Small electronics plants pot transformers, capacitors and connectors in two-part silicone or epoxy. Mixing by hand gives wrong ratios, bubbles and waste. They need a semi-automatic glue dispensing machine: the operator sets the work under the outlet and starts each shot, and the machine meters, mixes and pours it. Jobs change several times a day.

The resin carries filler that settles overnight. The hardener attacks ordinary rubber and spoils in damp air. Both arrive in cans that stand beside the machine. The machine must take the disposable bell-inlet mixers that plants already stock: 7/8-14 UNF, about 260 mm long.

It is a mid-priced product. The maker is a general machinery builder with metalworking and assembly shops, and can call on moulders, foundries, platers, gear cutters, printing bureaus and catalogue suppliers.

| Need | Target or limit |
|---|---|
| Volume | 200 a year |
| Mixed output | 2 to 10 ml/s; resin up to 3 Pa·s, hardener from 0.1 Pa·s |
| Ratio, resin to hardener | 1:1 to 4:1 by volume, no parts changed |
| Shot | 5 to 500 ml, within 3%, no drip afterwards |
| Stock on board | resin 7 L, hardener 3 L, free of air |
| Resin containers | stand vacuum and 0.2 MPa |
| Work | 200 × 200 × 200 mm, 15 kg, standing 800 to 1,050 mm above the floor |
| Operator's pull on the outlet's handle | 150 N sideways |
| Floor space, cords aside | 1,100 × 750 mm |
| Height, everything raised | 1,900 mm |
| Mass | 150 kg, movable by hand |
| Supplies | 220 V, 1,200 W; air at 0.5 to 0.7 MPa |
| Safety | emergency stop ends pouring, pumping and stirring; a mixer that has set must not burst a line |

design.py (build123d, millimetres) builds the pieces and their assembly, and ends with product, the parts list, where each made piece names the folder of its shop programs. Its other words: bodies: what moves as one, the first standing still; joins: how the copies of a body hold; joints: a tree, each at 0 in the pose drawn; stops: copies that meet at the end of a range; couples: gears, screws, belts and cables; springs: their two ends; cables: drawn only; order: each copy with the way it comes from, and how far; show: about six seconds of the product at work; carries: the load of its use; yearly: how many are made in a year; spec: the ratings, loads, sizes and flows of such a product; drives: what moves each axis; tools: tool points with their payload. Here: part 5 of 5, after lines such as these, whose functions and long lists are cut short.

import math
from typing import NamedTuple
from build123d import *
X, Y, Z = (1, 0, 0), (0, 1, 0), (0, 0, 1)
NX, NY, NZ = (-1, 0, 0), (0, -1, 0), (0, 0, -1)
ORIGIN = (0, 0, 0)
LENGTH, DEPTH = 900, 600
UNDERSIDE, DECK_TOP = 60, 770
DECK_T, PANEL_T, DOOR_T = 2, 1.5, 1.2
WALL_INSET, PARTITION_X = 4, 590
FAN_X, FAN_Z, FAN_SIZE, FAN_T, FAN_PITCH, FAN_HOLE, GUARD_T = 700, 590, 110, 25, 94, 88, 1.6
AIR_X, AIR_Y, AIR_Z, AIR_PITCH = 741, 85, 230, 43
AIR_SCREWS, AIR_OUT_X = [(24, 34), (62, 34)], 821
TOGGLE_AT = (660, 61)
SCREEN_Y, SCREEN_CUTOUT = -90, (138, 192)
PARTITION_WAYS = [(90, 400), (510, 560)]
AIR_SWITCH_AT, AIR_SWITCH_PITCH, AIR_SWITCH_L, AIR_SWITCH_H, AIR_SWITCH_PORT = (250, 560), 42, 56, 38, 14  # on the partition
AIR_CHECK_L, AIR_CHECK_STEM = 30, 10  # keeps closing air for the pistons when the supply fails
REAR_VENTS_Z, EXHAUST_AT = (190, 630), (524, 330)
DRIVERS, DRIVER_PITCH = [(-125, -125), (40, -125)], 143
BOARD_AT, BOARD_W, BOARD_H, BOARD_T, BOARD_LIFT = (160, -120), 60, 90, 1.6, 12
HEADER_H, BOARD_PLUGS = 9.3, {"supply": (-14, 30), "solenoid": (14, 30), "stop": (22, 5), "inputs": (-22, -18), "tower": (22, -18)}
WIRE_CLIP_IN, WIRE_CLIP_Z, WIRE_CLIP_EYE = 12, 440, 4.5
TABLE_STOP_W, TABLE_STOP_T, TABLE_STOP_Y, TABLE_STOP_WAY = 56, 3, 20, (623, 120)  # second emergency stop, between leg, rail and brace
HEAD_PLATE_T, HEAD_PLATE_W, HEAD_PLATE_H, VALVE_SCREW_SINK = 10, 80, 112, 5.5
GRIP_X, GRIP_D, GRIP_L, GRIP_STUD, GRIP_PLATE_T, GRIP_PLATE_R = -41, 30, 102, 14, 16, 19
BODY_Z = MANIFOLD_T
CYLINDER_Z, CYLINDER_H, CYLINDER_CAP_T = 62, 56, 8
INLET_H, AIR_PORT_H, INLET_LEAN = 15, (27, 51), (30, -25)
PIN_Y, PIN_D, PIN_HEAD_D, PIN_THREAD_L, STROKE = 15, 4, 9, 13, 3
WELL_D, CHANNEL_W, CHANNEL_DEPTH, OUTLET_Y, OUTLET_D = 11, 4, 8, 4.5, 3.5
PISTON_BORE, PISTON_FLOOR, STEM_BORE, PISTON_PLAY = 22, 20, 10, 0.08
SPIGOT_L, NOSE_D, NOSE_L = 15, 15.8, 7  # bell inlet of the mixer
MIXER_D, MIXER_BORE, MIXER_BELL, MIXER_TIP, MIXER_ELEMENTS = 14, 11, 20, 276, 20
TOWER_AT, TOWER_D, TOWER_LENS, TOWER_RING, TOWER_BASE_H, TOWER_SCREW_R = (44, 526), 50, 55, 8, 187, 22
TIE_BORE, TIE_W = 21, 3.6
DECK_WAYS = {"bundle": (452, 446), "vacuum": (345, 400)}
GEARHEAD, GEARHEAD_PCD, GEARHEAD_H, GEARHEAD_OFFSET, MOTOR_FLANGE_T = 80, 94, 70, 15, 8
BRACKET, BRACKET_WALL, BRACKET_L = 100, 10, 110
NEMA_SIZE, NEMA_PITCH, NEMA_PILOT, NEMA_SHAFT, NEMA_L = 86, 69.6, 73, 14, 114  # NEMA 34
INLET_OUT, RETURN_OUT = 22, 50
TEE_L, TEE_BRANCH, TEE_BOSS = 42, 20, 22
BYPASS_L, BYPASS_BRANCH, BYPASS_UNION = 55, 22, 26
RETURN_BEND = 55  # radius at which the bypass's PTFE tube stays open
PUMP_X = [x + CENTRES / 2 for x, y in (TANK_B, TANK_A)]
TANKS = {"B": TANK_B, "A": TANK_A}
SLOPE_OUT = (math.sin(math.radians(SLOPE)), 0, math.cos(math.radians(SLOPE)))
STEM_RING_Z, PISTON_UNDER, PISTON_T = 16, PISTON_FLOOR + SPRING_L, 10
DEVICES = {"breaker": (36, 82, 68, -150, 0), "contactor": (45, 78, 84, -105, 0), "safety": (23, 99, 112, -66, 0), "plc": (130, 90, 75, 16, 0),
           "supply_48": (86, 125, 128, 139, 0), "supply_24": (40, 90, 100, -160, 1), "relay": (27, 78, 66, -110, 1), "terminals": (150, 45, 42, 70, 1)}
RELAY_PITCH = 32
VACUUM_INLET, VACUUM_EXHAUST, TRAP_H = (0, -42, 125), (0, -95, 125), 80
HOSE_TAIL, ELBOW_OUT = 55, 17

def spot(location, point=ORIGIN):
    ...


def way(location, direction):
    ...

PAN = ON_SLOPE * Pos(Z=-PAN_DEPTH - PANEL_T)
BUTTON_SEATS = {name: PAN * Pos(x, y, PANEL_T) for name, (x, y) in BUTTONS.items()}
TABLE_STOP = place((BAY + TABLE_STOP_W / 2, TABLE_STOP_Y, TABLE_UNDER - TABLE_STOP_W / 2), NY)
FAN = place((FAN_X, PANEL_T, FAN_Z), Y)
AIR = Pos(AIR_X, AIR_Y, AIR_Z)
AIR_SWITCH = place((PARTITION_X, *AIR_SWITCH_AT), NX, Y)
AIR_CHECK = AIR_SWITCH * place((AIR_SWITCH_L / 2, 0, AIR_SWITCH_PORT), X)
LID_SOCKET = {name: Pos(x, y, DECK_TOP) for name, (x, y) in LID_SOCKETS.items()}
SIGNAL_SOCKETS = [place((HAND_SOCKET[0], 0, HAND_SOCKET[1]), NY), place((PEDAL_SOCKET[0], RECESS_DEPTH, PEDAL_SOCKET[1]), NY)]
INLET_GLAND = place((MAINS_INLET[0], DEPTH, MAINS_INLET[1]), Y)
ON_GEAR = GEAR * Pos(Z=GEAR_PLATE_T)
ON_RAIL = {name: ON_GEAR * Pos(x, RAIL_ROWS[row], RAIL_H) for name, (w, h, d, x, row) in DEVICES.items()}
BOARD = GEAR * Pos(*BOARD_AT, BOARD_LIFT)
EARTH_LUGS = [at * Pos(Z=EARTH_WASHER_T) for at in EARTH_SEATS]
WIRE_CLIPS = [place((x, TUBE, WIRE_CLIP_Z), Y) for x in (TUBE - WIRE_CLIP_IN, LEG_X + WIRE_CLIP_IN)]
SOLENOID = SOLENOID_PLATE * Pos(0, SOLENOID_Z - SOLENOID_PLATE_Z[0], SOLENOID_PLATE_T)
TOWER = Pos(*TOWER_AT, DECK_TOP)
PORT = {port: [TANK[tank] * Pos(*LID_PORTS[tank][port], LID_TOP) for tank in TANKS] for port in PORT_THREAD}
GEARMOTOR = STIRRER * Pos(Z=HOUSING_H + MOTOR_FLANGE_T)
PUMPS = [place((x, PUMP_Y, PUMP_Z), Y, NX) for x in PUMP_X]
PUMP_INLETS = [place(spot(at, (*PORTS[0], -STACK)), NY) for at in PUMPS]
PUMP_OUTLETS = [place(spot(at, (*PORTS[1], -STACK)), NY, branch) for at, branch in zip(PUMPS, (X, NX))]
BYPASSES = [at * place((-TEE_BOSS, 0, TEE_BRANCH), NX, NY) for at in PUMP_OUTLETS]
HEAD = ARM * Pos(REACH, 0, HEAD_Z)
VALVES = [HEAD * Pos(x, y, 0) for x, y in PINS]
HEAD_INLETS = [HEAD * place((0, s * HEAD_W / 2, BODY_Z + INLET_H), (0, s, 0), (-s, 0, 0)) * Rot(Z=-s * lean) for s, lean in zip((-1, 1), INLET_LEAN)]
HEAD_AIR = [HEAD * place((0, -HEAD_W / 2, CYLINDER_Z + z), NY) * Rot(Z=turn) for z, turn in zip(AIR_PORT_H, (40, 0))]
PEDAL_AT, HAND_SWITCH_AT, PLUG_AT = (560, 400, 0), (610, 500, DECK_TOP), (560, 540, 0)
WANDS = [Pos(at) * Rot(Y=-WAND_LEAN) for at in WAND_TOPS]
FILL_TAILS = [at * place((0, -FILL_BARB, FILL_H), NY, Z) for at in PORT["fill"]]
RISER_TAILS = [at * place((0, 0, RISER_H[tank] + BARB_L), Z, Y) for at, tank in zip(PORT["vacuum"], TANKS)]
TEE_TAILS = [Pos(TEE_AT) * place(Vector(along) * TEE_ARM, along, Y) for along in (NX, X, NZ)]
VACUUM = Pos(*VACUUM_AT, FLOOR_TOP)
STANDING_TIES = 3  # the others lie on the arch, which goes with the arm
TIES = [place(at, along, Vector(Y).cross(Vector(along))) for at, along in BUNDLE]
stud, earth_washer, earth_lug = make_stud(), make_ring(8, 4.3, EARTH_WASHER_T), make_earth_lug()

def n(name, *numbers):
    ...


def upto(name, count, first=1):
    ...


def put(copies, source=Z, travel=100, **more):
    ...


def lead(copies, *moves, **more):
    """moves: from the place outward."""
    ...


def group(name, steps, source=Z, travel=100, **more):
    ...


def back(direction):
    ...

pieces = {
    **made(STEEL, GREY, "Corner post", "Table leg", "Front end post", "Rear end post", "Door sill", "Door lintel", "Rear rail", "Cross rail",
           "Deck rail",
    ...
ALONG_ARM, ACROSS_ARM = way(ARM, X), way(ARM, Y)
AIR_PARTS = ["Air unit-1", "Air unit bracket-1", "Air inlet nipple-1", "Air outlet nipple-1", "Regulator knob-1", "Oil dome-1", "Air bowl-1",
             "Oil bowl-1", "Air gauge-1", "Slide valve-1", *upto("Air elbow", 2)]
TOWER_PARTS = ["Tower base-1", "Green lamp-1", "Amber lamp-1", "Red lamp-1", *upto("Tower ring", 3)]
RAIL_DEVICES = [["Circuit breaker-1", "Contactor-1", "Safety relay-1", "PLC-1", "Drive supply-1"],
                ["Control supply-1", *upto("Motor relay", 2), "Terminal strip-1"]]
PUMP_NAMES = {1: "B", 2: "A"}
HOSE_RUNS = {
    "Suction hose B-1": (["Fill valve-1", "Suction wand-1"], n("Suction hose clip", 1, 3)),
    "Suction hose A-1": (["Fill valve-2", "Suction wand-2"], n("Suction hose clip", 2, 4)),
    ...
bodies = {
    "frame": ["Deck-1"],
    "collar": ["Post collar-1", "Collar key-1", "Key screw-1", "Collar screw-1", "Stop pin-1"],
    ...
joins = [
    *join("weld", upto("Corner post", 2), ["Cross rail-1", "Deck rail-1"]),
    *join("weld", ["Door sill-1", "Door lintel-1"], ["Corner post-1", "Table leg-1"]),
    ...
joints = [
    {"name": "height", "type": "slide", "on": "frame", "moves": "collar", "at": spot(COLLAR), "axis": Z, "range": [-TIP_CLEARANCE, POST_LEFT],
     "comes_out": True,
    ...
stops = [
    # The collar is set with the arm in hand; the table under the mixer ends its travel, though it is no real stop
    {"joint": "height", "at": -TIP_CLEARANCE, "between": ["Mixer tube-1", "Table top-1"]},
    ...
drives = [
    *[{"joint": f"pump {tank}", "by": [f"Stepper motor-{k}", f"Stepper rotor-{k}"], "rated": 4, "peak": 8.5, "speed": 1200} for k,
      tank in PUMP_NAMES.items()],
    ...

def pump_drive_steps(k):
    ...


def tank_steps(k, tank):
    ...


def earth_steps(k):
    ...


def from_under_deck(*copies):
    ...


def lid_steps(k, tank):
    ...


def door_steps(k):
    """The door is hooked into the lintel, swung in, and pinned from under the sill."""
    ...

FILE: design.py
HEAD_STEPS = [
    put("Valve body-1"), *[step for k in (1, 2) for step in group(f"seat {k}", [put(f"Valve seat-{k}"), put(f"Seat seal-{k}", Z, 10)], NZ, 15)],
    put(upto("Valve pin", 2), NZ, 70), put(upto("Pin seal", 2), Z, 40), put(upto("Pin packing", 2), Z, 40), put(upto("Packing gland", 2), Z, 35),
    put(upto("Pin lock nut", 2), Z, 20), put("Head plate-1", back(ALONG_ARM), 20),
    put(n("Valve dowel", 1, 2), back(ALONG_ARM), 20), put(n("Valve screw", 1, 2), back(ALONG_ARM), 25), put("Cylinder block-1", Z, 70),
    put(n("Valve dowel", 3, 4), back(ALONG_ARM), 20), put(n("Valve screw", 3, 4), back(ALONG_ARM), 25), put(upto("Valve spring", 2), Z, 45),
    *[step for k in (1, 2) for step in group(f"piston {k}", [put(f"Piston-{k}"), put(f"Stem seal-{k}", NZ, 25), put(f"Piston seal-{k}", Z, 15)], Z,
                                             70)],
    put("Manifold gasket-1", NZ, 15), put("Manifold-1", NZ, 20), put(upto("Manifold screw", 4), NZ, 25),
    put(upto("Cap seal", 2), Z, 10), put("Cylinder cap-1", Z, 20), put(upto("Cap screw", 4), Z, 20), put("Grip plate-1", Z, 20),
    put(upto("Grip plate screw", 2), Z, 25), put("Grip-1", Z, 25), put("Hose elbow-1", back(ACROSS_ARM), 20), put("Hose elbow-2", ACROSS_ARM, 20),
    put(upto("Head air elbow", 2), back(ACROSS_ARM), 15), put(["Mixer tube-1", "Mixer elements-1"], NZ, 20), put("Mixer nut-1", NZ, 280)]

PLATE_STEPS = [
    put("Electrical plate-1"), put([*upto("Board standoff", 4), *upto("Plate nut", 10), "Earth stud-1"], NX, 20),
    put(upto("DIN rail", 2), X, 20), put(upto("Rail screw", 6), X, 20),
    put(RAIL_DEVICES[0] + RAIL_DEVICES[1], X, 30), put(upto("Stepper driver", 2), X, 20), put(upto("Driver screw", 4), X, 60),
    put("Output board-1", X, 20), put(upto("Board screw", 4), X, 20), *earth_steps(1)]

order = [
    put("Cross rail-1"), put("Corner post-1", NY), put("Corner post-2", Y), put(["Door sill-1", "Door lintel-1", *upto("Rear rail", 2)], X),
    put(n("Cross rail", 2, 3), NZ), put(upto("Table leg", 2), X), put("Cross rail-4", X), put(upto("Bay rail", 2), X),
    put(["Front end post-1", "Rear end post-1"], X), put("End rail-1", X),
    *group("floor", [put("Floor-1"), put(upto("Floor nut", 12), NZ, 10)], Z, 800),
    *group("partition", [put("Partition-1"), put([*upto("Plate standoff", 4), "Earth stud-2"], NX, 20)], Z, 800),
    put(upto("Deck rail", 2)), put(["Cross rail-5", "End rail-2"], X),
    put(upto("Foot plug", 4) + upto("Caster plate", 4), NZ, 40), put("Left wall-1", NX), put("Rear wall-1", Y), put("Deck-1", Z, 140),
    *group("front side", [put("Air recess-1"), put(upto("Air unit nut", 2), Y, 10), put("Front side-1", NY, 30)], NY, 140), put("Rear side-1", Y),
    *group("hood", [put("Hood-1"), put("Control pan-1", back(SLOPE_OUT), 30)], Z, 250),
    put(upto("Table rail", 2)), *group("post rail", [put("Post rail-1"), put("Backing plate-1", Y, 220)]), put("Cross rail-6"),
    put("Brace-1", NY), put("Brace-2", Y), put("Stop plate-1", NY), put(n("Tube cap", 1, 3), NX, 20), put(n("Tube cap", 2, 4), X, 20),
    put("Table top-1"),
    *earth_steps(2), *[lead(f"Cable clip-{k}", (0, 20, 0), (dx, 0, 0), (0, -200, 0)) for k, dx in ((1, 100), (2, -100))],
    *[put([f"Caster fork-{k}", f"Caster wheel-{k}"], NZ, 30) for k in range(1, 5)], put(upto("Caster screw", 16), NZ, 15),
    *[step for k in range(1, 5) for step in group(f"foot {k}", [put([f"Foot pad-{k}", f"Foot stud-{k}"]), put(f"Foot nut-{k}", Z, 50)], NZ, 40)],
    put(upto("Deck grommet", 2), Z, 20), put(upto("Partition grommet", 2), X, 20), put("Tube grommet-1", NZ, 20), put("Tube grommet-2", Y, 20), put("Tube grommet-3", Z, 20),
    {"group": "air switch", "steps": [put("Air switch-1"), put("Air check valve-1", Y, 20)]}, lead("@air switch", (-150, 0, 0), (0, -DEPTH, 0)), lead(upto("Air switch screw", 2), (-150, 0, 0), (0, -DEPTH, 0)),
    put(["Stirrer socket-1", *upto("Float socket", 2)], Z, 20), lead(upto("Panel nut", 3, 3), (0, 0, -60), (0, -DEPTH, 0)),
    put(TOWER_PARTS, Z, 30), lead(upto("Tower screw", 3), (0, 0, -60), (60, 0, 0), (0, -DEPTH, 0)),
    lead("Vacuum pump-1", (0, 0, 5), (-100, 0, 0), (0, -DEPTH, 0)), lead(upto("Vacuum pump screw", 4), (0, 0, 200), (-100, 0, 0), (0, -DEPTH, 0)),
    lead("Vacuum trap-1", (0, 0, 70), (-100, 0, 0), (0, -DEPTH, 0)),
    *[step for k in (1, 2) for step in ({"group": f"pump drive {k}", "steps": pump_drive_steps(k)},
                                        lead(f"@pump drive {k}", (0, 0, 5), (0, -DEPTH, 0)))],
    put(upto("Base bolt", 8), Z, 20), put(upto("Feed hose", 2), Z, 50), put(n("Feed hose clip", 1, 3), Z, 170), put(n("Feed hose clip", 2, 4), Z, 40),
    *[step for k, tank in PUMP_NAMES.items() for step in group(f"tank {tank}", tank_steps(k, tank), Z, 480)],
    *[lead(upto(name, 8), (0, 0, -330), (40, 0, 0), (0, -400, 0)) for name in ("Tank washer", "Tank screw")],
    from_under_deck(*upto("Earth lock washer", 2, 6)), from_under_deck(*upto("Earth lug", 2, 6)), from_under_deck(*upto("Earth screw", 2)),
    put(["Lid seal B-1", "Lid seal A-1"], Z, 40),
    *[step for k, tank in PUMP_NAMES.items() for step in group(f"lid {tank}", lid_steps(k, tank), Z, 360)],
    *[put(f"Ring nut-{b + 1}", Z, 12) for b in range(8)],
    lead(["Fan frame-1", "Fan rotor-1"], (0, 130, 0), (0, 0, -200), (320, 0, 0)), put("Fan guard-1", NY, 20), put(upto("Fan screw", 4), NY, 45),
    lead("Inner fan guard-1", (0, 110, 0), (0, 0, -200), (320, 0, 0)), lead(upto("Fan nut", 4), (0, 110, 0), (0, 0, -200), (320, 0, 0)),
    put(upto("Signal socket", 2), NY, 30), put("Mains gland-1", Y, 20),
    lead("Panel nut-1", (0, 140, 0), (0, 0, -300), (320, 0, 0)), lead("Panel nut-2", (0, 25, 0), (320, 0, 0)),
    lead("Gland nut-1", (0, -80, 0), (320, 0, 0)),
    lead("Mode switch-1", (0, 0, -40), (0, 80, 0), (0, 0, -300), (320, 0, 0)), put("Mode switch nut-1", Z, 35),
    put(["Touch screen-1", "Emergency stop-1", "Start button-1", "Reset button-1", "Main switch-1"], SLOPE_OUT, 55),
    lead(upto("Button nut", 4), tuple(-55 * v for v in SLOPE_OUT), (0, 0, -200), (320, 0, 0)),
    put("Emergency stop-2", NY, 55), put("Button nut-5", Y, 55),
    put(AIR_PARTS, NY, 130), put(upto("Air unit screw", 2), NY, 20),
    *group("electrics", PLATE_STEPS, X, 320), put(upto("Plate screw", 4), X, 20),
    *group("end cover", [put("End cover-1"), put("Earth stud-3", X, 15), *earth_steps(3)], X, 20), put(upto("Cover screw", 6), X, 20),
    *group("socket", [put("Post socket-1"), put("Socket pin-1", X, 55)], Z, 20), put(upto("Socket screw", 4), Z, 25),
    put("Post-1", Z, 140), put("Knob screw-1", X, 20),
    put("Solenoid plate-1", NX, 20), put(upto("Solenoid plate screw", 2), NX, 25), put("Solenoid valve-1", NX, 20),
    put(upto("Solenoid screw", 2), NX, 40),
    *group("collar", [put("Post collar-1"), lead("Collar key-1", (0, -8, 0), (0, 0, 31)), put("Key screw-1", Y, 15),
                      put("Stop pin-1", Z, 28)], Z, 260),
    put("Collar screw-1", X, 20),
    *group("arm", [put("Arm-1"), put("Arm cap-1", back(ALONG_ARM), 10), put("Arm flange-1", ALONG_ARM, 10), put("Arm clamp-1", NZ, 20)], Z, 240),
    put("Pinch screw-1", back(ACROSS_ARM), 40), *group("head", HEAD_STEPS, ALONG_ARM, 30), put(upto("Arm screw", 4), back(ALONG_ARM), 25),
    put(upto("Door catch", 2), NZ, 20), put(upto("Catch screw", 4), NZ, 35), put(upto("Pivot washer", 2), Z, 10), put("Drip tray-1", NY, 300),
    put("Vacuum tee-1", Y), put(upto("Suction wand", 2), NX),
    *[put(f"Suction hose clip-{k}", way(at, Z), 25) for k, at in enumerate(FILL_TAILS + WANDS, 1)],
    *[put(f"Vacuum hose clip-{k}", way(at, Z), 25) for k, at in enumerate(RISER_TAILS + TEE_TAILS, 1)],
    lead("Vacuum hose clip-6", (0, 0, 30), (0, -DEPTH, 0)), *[put(hose, in_place="threaded") for hose in list(HOSE_RUNS)[:5]],
    put(upto("Cable tie", len(TIES)), in_place="tied"), *door_steps(1), *door_steps(2), put(["Pedal-1", "Mains plug-1"], Y, 300),
    put("Hand switch-1", X, 320),
]


def mouth(location, point, direction, body="frame"):
    """A cable's end, and the way in which the cable leaves it."""
    return body, spot(location, point), way(location, direction)


def via(point, direction=None, body="frame"):
    return body, tuple(point), direction


def cable(d, finish, start, *stations):
    """Runs from one mouth to another; a station without a direction points from the one before to the one after."""
    body, point, direction = stations[-1]
    row = [start, *[s if isinstance(s[0], str) else via(s) for s in stations[:-1]], (body, point, back(direction))]
    heading = lambda k: ((Vector(row[k + 1][1]) - row[k][1]).normalized() + (Vector(row[k][1]) - row[k - 1][1]).normalized()).normalized()
    return {"d": d, "finish": finish, "through": [[body, list(point), [round(v, 3) for v in direction or heading(k)]] for k,
                                                  (body, point, direction) in enumerate(row)]}


def terminal(name, x, side):
    """A screw terminal at the top (1) or bottom (-1) of a device on the rails."""
    w, h, depth = DEVICES[name][:3]
    return mouth(ON_RAIL[name], (x, side * 0.39 * h, 0.65 * depth), Z)


def driver_plug(k, x):
    return mouth(ON_GEAR * Pos(DRIVERS[k]), (x, 53, 42), Z)


def board_plug(name):
    return mouth(BOARD, (*BOARD_PLUGS[name], BOARD_T + HEADER_H), Z)


def button_back(name):
    return mouth(BUTTON_SEATS[name], (0, 0, -48), NZ)


def earth_lug(k, body="frame"):
    return mouth(EARTH_LUGS[k - 1], (0, 14, 2), Y, body)


WIRE_X = 765  # the looms lie in front of the devices


def ahead(end, x=WIRE_X):
    """The station in front of a terminal."""
    return via((x - 25, *end[1][1:]), X)


def toward(end, x=WIRE_X):
    return via((x - 25, *end[1][1:]), NX)


def link(d, finish, a, b, x=WIRE_X):
    middle = (x, (a[1][1] + b[1][1]) / 2, (a[1][2] + b[1][2]) / 2)
    return cable(d, finish, a, ahead(a, x), middle, toward(b, x), b)


def field(d, finish, start, *stations, x=WIRE_X):
    return cable(d, finish, start, ahead(start, x), *stations)


def through_partition(k, dy, dz):
    y, z = PARTITION_WAYS[k]
    return [via((PARTITION_X + 40, y + dy, z + dz), NX), via((PARTITION_X - 45, y + dy, z + dz), NX)]


def through_deck(name, dx, dy, direction=Z):
    x, y = DECK_WAYS[name]
    return [via((x + dx, y + dy, DECK_TOP + s * direction[2]), direction) for s in (-50, 25)]


def under_socket(name):
    return [via(spot(LID_SOCKET[name], (0, 0, -60)), Z), mouth(LID_SOCKET[name], (0, 0, -12), NZ)]


def lid_plug(name):
    return mouth(LID_SOCKET[name], (0, 0, 30), Z)


def return_tube(start, end):
    """An open loop over the drip tray, between two mouths that face the doors."""
    (x0, y0, z0), (x1, y1, z1) = start[1], end[1]
    span = Vector(x1 - x0, 0, z1 - z0)
    across, forward = span.normalized(), Vector(NY)
    flare = math.acos((RETURN_BEND + span.length / 2) / (2 * RETURN_BEND))
    centre = Vector(x0, min(y0, y1), z0) + span / 2 + forward * 2 * RETURN_BEND * math.sin(flare)
    angles = [(math.pi + 2 * flare) * k / 4 - flare for k in range(5)]
    return cable(8, "white plastic", start, *[via([round(v, 1) for v in centre + (forward * math.sin(a) - across * math.cos(a)) * RETURN_BEND],
                                                  tuple(forward * math.cos(a) + across * math.sin(a))) for a in angles], end)


def rear_way(dy, dz):
    return [(775, 480 + dy, 525 + dz), via((690, PARTITION_WAYS[1][0] + dy, PARTITION_WAYS[1][1] + dz), NX), *through_partition(1, dy, dz)]


def front_way(dy, dz):
    return [(775, 130 + dy, 385 + dz), via((700, PARTITION_WAYS[0][0] + dy, PARTITION_WAYS[0][1] + dz), NX), *through_partition(0, dy, dz)]


def to_door(k, side):
    """Up through the clip behind the hinge, and in a loop down to the door's lug."""
    x, y, z = spot(WIRE_CLIPS[k], (0, 0, WIRE_CLIP_EYE))
    s = (1, -1)[k]
    return [(x + 5 * s, y + 3, z - 50), via((x, y, z), Z), (x + 12 * s, y + 8, z + 45), (x + 26 * s, y - 16, z + 45),
            earth_lug(4 + k, f"{side} leaf")]


def bundle(dx, dy):
    """Up beside the post and over the arm, through the ties."""
    return [via(spot(at, (dx, dy, TIE_W / 2)), way(at, Z), "frame" if k < STANDING_TIES else "arm") for k, at in enumerate(TIES)]


def over(*points):
    return [via(point, body="arm") for point in points]


LEAD, POWER, SIGNAL, EARTH, AIR_TUBE, BRAID = "black rubber", "#8a4a20 plastic", "#2050c0 plastic", "#58a828 plastic", "#18181c plastic", "#77787a paint"
HOSE_ENDS = [mouth(at, (0, HOSE_TAIL, ELBOW_OUT), Y, "arm") for at in HEAD_INLETS]
AIR_ENDS = [mouth(at, (0, 15, 8), Y, "arm") for at in HEAD_AIR]

# Rails:
#   220 V AC, 6 A: plug, terminal strip, main switch, breaker; from there to the control supply and, through the contactor, to the drive supply and both motor relays.
#   48 V, 10 A from the drive supply: two stepper drivers, 6 A a phase, each with a four-core cable to its pump motor.
#   24 V, 2.5 A from the control supply: PLC 0.35 A, screen 0.25 A, fan 0.17 A, safety relay and coils 0.4 A, output board 0.3 A.
#   Earth: from the cord to the terminal strip; from there to electrical plate, cabinet, end cover, both doors and both tanks, and as a core to each motor.
# Outputs: PLC pulse trains to the drivers; relay 1 to the stirrer, 0.3 A; relay 2 to the vacuum pump, 1.2 A; output board to the solenoid and the three lamps.
# Inputs of the PLC: a low and a high float in each tank, two pressure switches, air switch, pedal, hand switch, mode switch, start button.
#   A high float stops the vacuum pump and lights the amber lamp; a low float, a pressure switch or the air switch stops both pumps.
#   The air switch also drops the solenoid, so that the air behind the check valve shuts the pins.
# Both emergency stops, wired in series, and the reset button go to the safety relay, which drops the contactor and the solenoid's 24 V, and tells the PLC; the lamps stay live.
cables = [
    cable(9, LEAD, mouth(Pos(PLUG_AT), (22.5, 0, 12), X), (640, 560, 12), (690, 640, 30), (684, 680, 110), via(spot(INLET_GLAND, (0, 0, 30)), NY),
          via(spot(INLET_GLAND, (0, 0, -15)), NY), (712, 530, 178), (762, 490, 250), toward(terminal("terminals", 49.5, -1), 730),
          terminal("terminals", 49.5, -1)),
    field(6, POWER, terminal("terminals", 49.5, 1), (800, 490, 400), (780, 500, 500), (700, 470, 570), button_back("mains")),
    field(6, POWER, terminal("breaker", -11, 1), (775, 260, 505), (720, 400, 540), (690, 440, 590), button_back("mains")),
    link(5, POWER, terminal("breaker", 0, -1), terminal("contactor", 11, -1)),
    link(5, POWER, terminal("breaker", -11, -1), terminal("supply_24", -11, -1), 780),
    link(5, POWER, terminal("contactor", 11, 1), terminal("supply_48", -22, -1), 795),
    *[link(5, POWER, terminal("contactor", -11 * k, 1), terminal("relay", -5.5 + k * RELAY_PITCH, 1), 780 + 8 * k) for k in range(2)],
    *[link(5, "#c02020 plastic", terminal("supply_48", 11 + 22 * k, -1), driver_plug(k, -45), 775) for k in range(2)],
    link(4, SIGNAL, terminal("supply_24", 11, 1), terminal("terminals", -60.5, 1), 785),
    link(4, SIGNAL, terminal("terminals", -49.5, 1), terminal("plc", -49.5, -1)),
    link(4, SIGNAL, terminal("terminals", -38.5, 1), terminal("safety", 0, -1), 772),
    link(4, SIGNAL, terminal("safety", 0, -1), terminal("contactor", -11, -1), 758),
    link(4, SIGNAL, terminal("terminals", 38.5, -1), board_plug("supply"), 750),
    link(4, SIGNAL, terminal("safety", 0, -1), board_plug("stop"), 800),
    *[link(4, SIGNAL, terminal("plc", -27.5 + 11 * k, -1), driver_plug(k, -15), 790) for k in range(2)],
    *[link(4, SIGNAL, terminal("plc", 38.5 + 11 * k, -1), terminal("relay", -5.5 + k * RELAY_PITCH, -1), 750 + 10 * k) for k in range(2)],
    link(5, SIGNAL, terminal("plc", 16.5, -1), board_plug("inputs"), 780),
    link(4, SIGNAL, terminal("safety", 0, 1), terminal("plc", 27.5, 1), 780),
    cable(3, EARTH, terminal("terminals", 60.5, -1), (668, 480, 297), (652, 516, 296), (618, 525, 285), earth_lug(1)),
    field(3, EARTH, terminal("terminals", 27.5, 1), (800, 300, 395), (720, 110, 490), (620, 85, 510), earth_lug(2)),
    field(3, EARTH, terminal("terminals", 27.5, -1), (830, 400, 230), (860, 250, 200), (875, 130, 350), earth_lug(3)),
    field(3, EARTH, terminal("terminals", 16.5, 1), (795, 270, 365), *front_way(0, -13), (400, 70, 420), (180, 65, 385), (70, 60, 365),
          *to_door(0, "left")),
    field(3, EARTH, terminal("terminals", 5.5, 1), (802, 270, 378), *front_way(1, 0), (518, 76, 378), (535, 56, 352), *to_door(1, "right")),
    field(3, EARTH, terminal("terminals", 16.5, -1), (818, 280, 350), *front_way(13, 8), (490, 180, 520), (450, 345, 640), (300, 365, 700),
          (175, 385, 745), earth_lug(6)),
    field(3, EARTH, terminal("terminals", 5.5, -1), (825, 275, 365), *front_way(2, 13), (485, 160, 540), (455, 310, 670), (345, 345, 740),
          earth_lug(7)),
    *[field(7, LEAD, driver_plug(k, 35), (810, 400 + 30 * k, 330), *rear_way(dy, -8), (485, 520 + dy, 510), (x + 40, 535, 330), (x, 480, 260),
            mouth(pump, (0, NEMA_SIZE / 2, BRACKET + 85), Y))
      for k, (x, pump, dy) in enumerate(zip(PUMP_X, PUMPS, (5, -5)))],
    field(7, LEAD, terminal("relay", 5.5, 1), *rear_way(0, 2), (330, 470, 600), *under_socket("stirrer")),
    cable(7, LEAD, lid_plug("stirrer"), (138, 360, 885), (100, 290, 915), (97, 236, 942), (74, 202, 1005),
          mouth(GEARMOTOR, (14, GEARHEAD_OFFSET - 44, GEARHEAD_H + 20), NY)),
    field(7, LEAD, terminal("relay", 5.5 + RELAY_PITCH, -1), (810, 330, 400), *front_way(-7, -7), (500, 150, 380), (490, 380, 330),
          mouth(VACUUM, (-25, 60, 115), Z)),
    field(4, LEAD, terminal("plc", 49.5, 1), *rear_way(-10, 4), (340, 460, 610), *under_socket("B")),
    cable(4, LEAD, lid_plug("B"), (168, 362, 900), (112, 310, 915), mouth(PORT["float"][0], ORIGIN, Z)),
    field(4, LEAD, terminal("plc", 38.5, 1), *rear_way(10, 4), (345, 485, 610), *under_socket("A")),
    cable(4, LEAD, lid_plug("A"), (240, 350, 862), (272, 250, 866), (320, 218, 880), (356, 218, 900), mouth(PORT["float"][1], ORIGIN, Z)),
    *[field(4, LEAD, terminal("plc", -49.5 + 11 * k, 1), *front_way(7, -7 + 9 * k), (480, 90, 330), (x + 50, 90, 165),
            mouth(at, (0, 0, TEE_L + 46), Z), x=790)
      for k, (x, at) in enumerate(zip(PUMP_X, PUMP_OUTLETS))],
    field(3, LEAD, terminal("plc", 16.5, 1), *rear_way(13, -3), (510, 440, 550), (505, 290, 555), mouth(AIR_SWITCH, (0, 0, AIR_SWITCH_H), Z)),
    field(5, LEAD, board_plug("tower"), (805, 510, 330), *rear_way(5, 11), (200, 530, 620), via((*TOWER_AT, DECK_TOP - 50), Z),
          mouth(TOWER, (0, 0, TOWER_BASE_H - 20), NZ)),
    field(4, LEAD, board_plug("solenoid"), (795, 500, 340), *rear_way(-5, 11), (480, 480, 620), *through_deck("bundle", 0, 13), (456, 470, 860),
          (478, 560, 875), mouth(SOLENOID, (-62, -46, 11), NY)),
    field(3, LEAD, terminal("terminals", -27.5, -1), (800, 250, 380), (790, 70, 480), mouth(FAN, (45, 25, FAN_T), Z)),
    field(6, LEAD, terminal("plc", 5.5, -1), (785, 330, 455), (765, 290, 528), (710, 230, 580), mouth(PAN, (0, SCREEN_Y, PANEL_T - 30), NZ)),
    field(4, SIGNAL, terminal("safety", 0, 1), (765, 350, 505), (735, 440, 555), button_back("stop")),
    cable(4, SIGNAL, mouth(TABLE_STOP, (0, 0, -48), NZ), *[via((*TABLE_STOP_WAY, DECK_TOP + dz), NZ) for dz in (25, -25)],
          (635, 190, 660), (670, 335, 605), (725, 425, 560), button_back("stop")),
    field(4, SIGNAL, terminal("safety", 0, 1), (750, 300, 520), (690, 355, 590), button_back("reset"), x=755),
    field(4, SIGNAL, terminal("plc", 5.5, 1), (760, 365, 505), (735, 370, 555), button_back("start")),
    field(3, LEAD, terminal("plc", -27.5, 1), (735, 250, 530), (660, 90, 650), mouth(Pos(*TOGGLE_AT, DECK_TOP - PANEL_T), (0, 0, -22), NZ), x=740),
    field(3, LEAD, terminal("plc", -5.5, 1), (725, 270, 540), (625, 90, 690), mouth(SIGNAL_SOCKETS[0], (0, 0, -12), NZ), x=735),
    field(3, LEAD, terminal("plc", -16.5, 1), (805, 290, 420), (800, 230, 300), (760, 150, 265), (680, 150, 258), mouth(SIGNAL_SOCKETS[1], (0, 0, -12), NZ)),

    # Cords of the hand switch and the pedal
    cable(5, LEAD, mouth(SIGNAL_SOCKETS[0], (0, 0, 30), Z), (622, -56, 752), (625, -16, 775), (620, 52, 774), (560, 78, 774), (480, 30, 774),
          (350, 22, 774), (297, 70, 777), (340, 100, 779),
          (425, 100, 779), (462, 132, 774), (484, 100, 774), (445, 68, 780), (378, 56, 780), (362, 30, 780), (402, 14, 780), (500, 55, 780),
          (545, 200, 774), (545, 440, 774), mouth(Pos(HAND_SWITCH_AT), (0, 0, 10), NX)),
    cable(7, LEAD, mouth(SIGNAL_SOCKETS[1], (0, 0, 30), Z), (645, 30, 262), (641, -8, 190), (645, -12, 115), (626, -9, 70), (600, 25, 48),
          (565, 200, 20), mouth(Pos(PEDAL_AT), (0, -50, 12), NY)),

    # Air: service unit, pressure switch, check valve, solenoid valve, and on to both sides of the pistons
    cable(8, "clear", mouth(AIR, (AIR_OUT_X - AIR_X, 0, 21), Z), via((AIR_OUT_X, AIR_Y, 345), Z), (780, 82, 402), via((700, 84, 407), NX),
          *through_partition(0, -6, 7), (518, 115, 455), (556, 165, 540), mouth(AIR_SWITCH, (-AIR_SWITCH_L / 2, 0, AIR_SWITCH_PORT), NX)),
    cable(8, "clear", mouth(AIR_CHECK, (0, 0, AIR_CHECK_L), Z), (560, 366, 573), (480, 425, 645),
          *through_deck("bundle", 10, 6), (472, 488, 850), mouth(SOLENOID, (0, -33, 11), NY)),
    cable(6, AIR_TUBE, mouth(SOLENOID, (9, 33, 11), Y), (466, 462, 1030), *bundle(7.7, 0)[:2], (478, 400, 1250),
          *over((515, 345, 1280), (551, 343, 1317), (585, 340, 1368)), bundle(7.7, 0)[-1], *over((660, 372, 1455), (715, 388, 1476), (790, 410, 1445)), AIR_ENDS[0]),
    cable(6, AIR_TUBE, mouth(SOLENOID, (-9, 33, 11), Y), (455, 475, 1035), *bundle(-7.7, 0),
          *over((668, 382, 1458), (749, 400, 1472), (825, 420, 1455)), AIR_ENDS[1]),

    # Exhaust of the vacuum pump, through the rear wall
    cable(10, AIR_TUBE, mouth(VACUUM * Pos(VACUUM_EXHAUST), (0, 0, 30), Z), (505, 315, 318), (480, 400, 325),
          via((EXHAUST_AT[0], DEPTH - 60, EXHAUST_AT[1]), Y),
          via((EXHAUST_AT[0], DEPTH + 5, EXHAUST_AT[1]), NY)),

    # Resin: PTFE tubes from each bypass valve back to its pump's inlet
    *[return_tube(mouth(bypass, (0, BYPASS_UNION, BYPASS_BRANCH), Y), mouth(inlet, (0, 0, RETURN_OUT), Z))
      for bypass, inlet in zip(BYPASSES, PUMP_INLETS)],

    # Resin: braided PTFE hoses from the pumps to the head
    cable(11, BRAID, mouth(PUMP_OUTLETS[0], (40, 0, TEE_BRANCH), X), (232, 240, 178), (252, 330, 290), (300, 410, 440), (425, 440, 620),
          *through_deck("bundle", -3, -8), *bundle(0, -5.7),
          *over((714, 385, 1453), (790, 405, 1425)), HOSE_ENDS[0]),
    cable(11, BRAID, mouth(PUMP_OUTLETS[1], (40, 0, TEE_BRANCH), X), (278, 242, 180), (290, 320, 290), (370, 425, 430), (448, 445, 610),
          *through_deck("bundle", -9, 3), *bundle(0, 5.7),
          *over((720, 450, 1452), (810, 510, 1435)), HOSE_ENDS[1]),
]

product = {
    "name": "Semi-automatic two-part potting machine",
    "yearly": 200,
    "pieces": pieces,
    "bodies": bodies,
    "joins": joins,
    "joints": joints,
    "stops": stops,
    "couples": [{"follows": f"idler gear {tank}", "drive": f"pump {tank}", "ratio": -1,
                 "between": [f"Pump gear-{2 * k}", f"Pump gear-{2 * k - 1}"]} for k, tank in PUMP_NAMES.items()],
    "springs": [{"copy": f"Valve spring-{k}", "from": ["arm", spot(at, (0, 0, CYLINDER_Z + PISTON_FLOOR))],
                 "to": [f"pin {tank}", spot(at, (0, 0, CYLINDER_Z + PISTON_UNDER))]} for (k, tank), at in zip(PUMP_NAMES.items(), VALVES)],
    "drives": drives,
    "tools": [{"on": "Mixer tube-1", "at": spot(HEAD, (0, 0, -MIXER_TIP)), "payload_kg": 0.2}],
    "cables": cables,
    "order": order,
    "carries": [{"on": ["Table top-1"], "newtons": 150}],
    "show": [
        {"move": {"swing": -55, "height": 60, "stirrer": 120, "fan": 1080, "left door": 100, "right door": 100}, "seconds": 1.5},
        {"move": {"height": -35, "stirrer": 240, "fan": 2160}, "seconds": 0.8},
        {"move": {"valve A": STROKE, "valve B": STROKE}, "light": True, "seconds": 0.3},
        {"move": {"pump B": 1440, "pump A": 720, "stirrer": 720, "fan": 5400}, "seconds": 2, "steady": True},
        {"move": {"valve A": 0, "valve B": 0}, "seconds": 0.3},
        {"move": {"swing": 0, "height": 0, "stirrer": 1080, "fan": 7200, "left door": 0, "right door": 0}, "seconds": 1.5},
    ],
    "spec": {
        "grams": 120000,
        "size": [LENGTH, DEPTH, None],  # of the cabinet; wands, plugs and cords stand out beyond it
        "volts": 220,
        "watts": 1200,
        "loads": [{"on": "Grip-1", "newtons": 150, "way": ACROSS_ARM, "at": spot(HEAD, (GRIP_X, 0, HEAD_PLATE_H + GRIP_PLATE_T + GRIP_L / 2))},
                  *[{"in": f"Tank {tank} shell-1", "bar": 2} for tank in TANKS], {"in": "Valve body-1", "bar": 28}],
        "flows": [{"of": "resin", "bar": 25, "in": spot(HEAD, (0, s * (PIN_Y + 8), BODY_Z + INLET_H)),
                   "out": spot(HEAD, (0, s * OUTLET_Y, -SPIGOT_L)),
                   "open": {f"valve {tank}": STROKE}, "shut": {f"valve {tank}": 0}} for tank, s in zip(TANKS, (-1, 1))],
    },
}
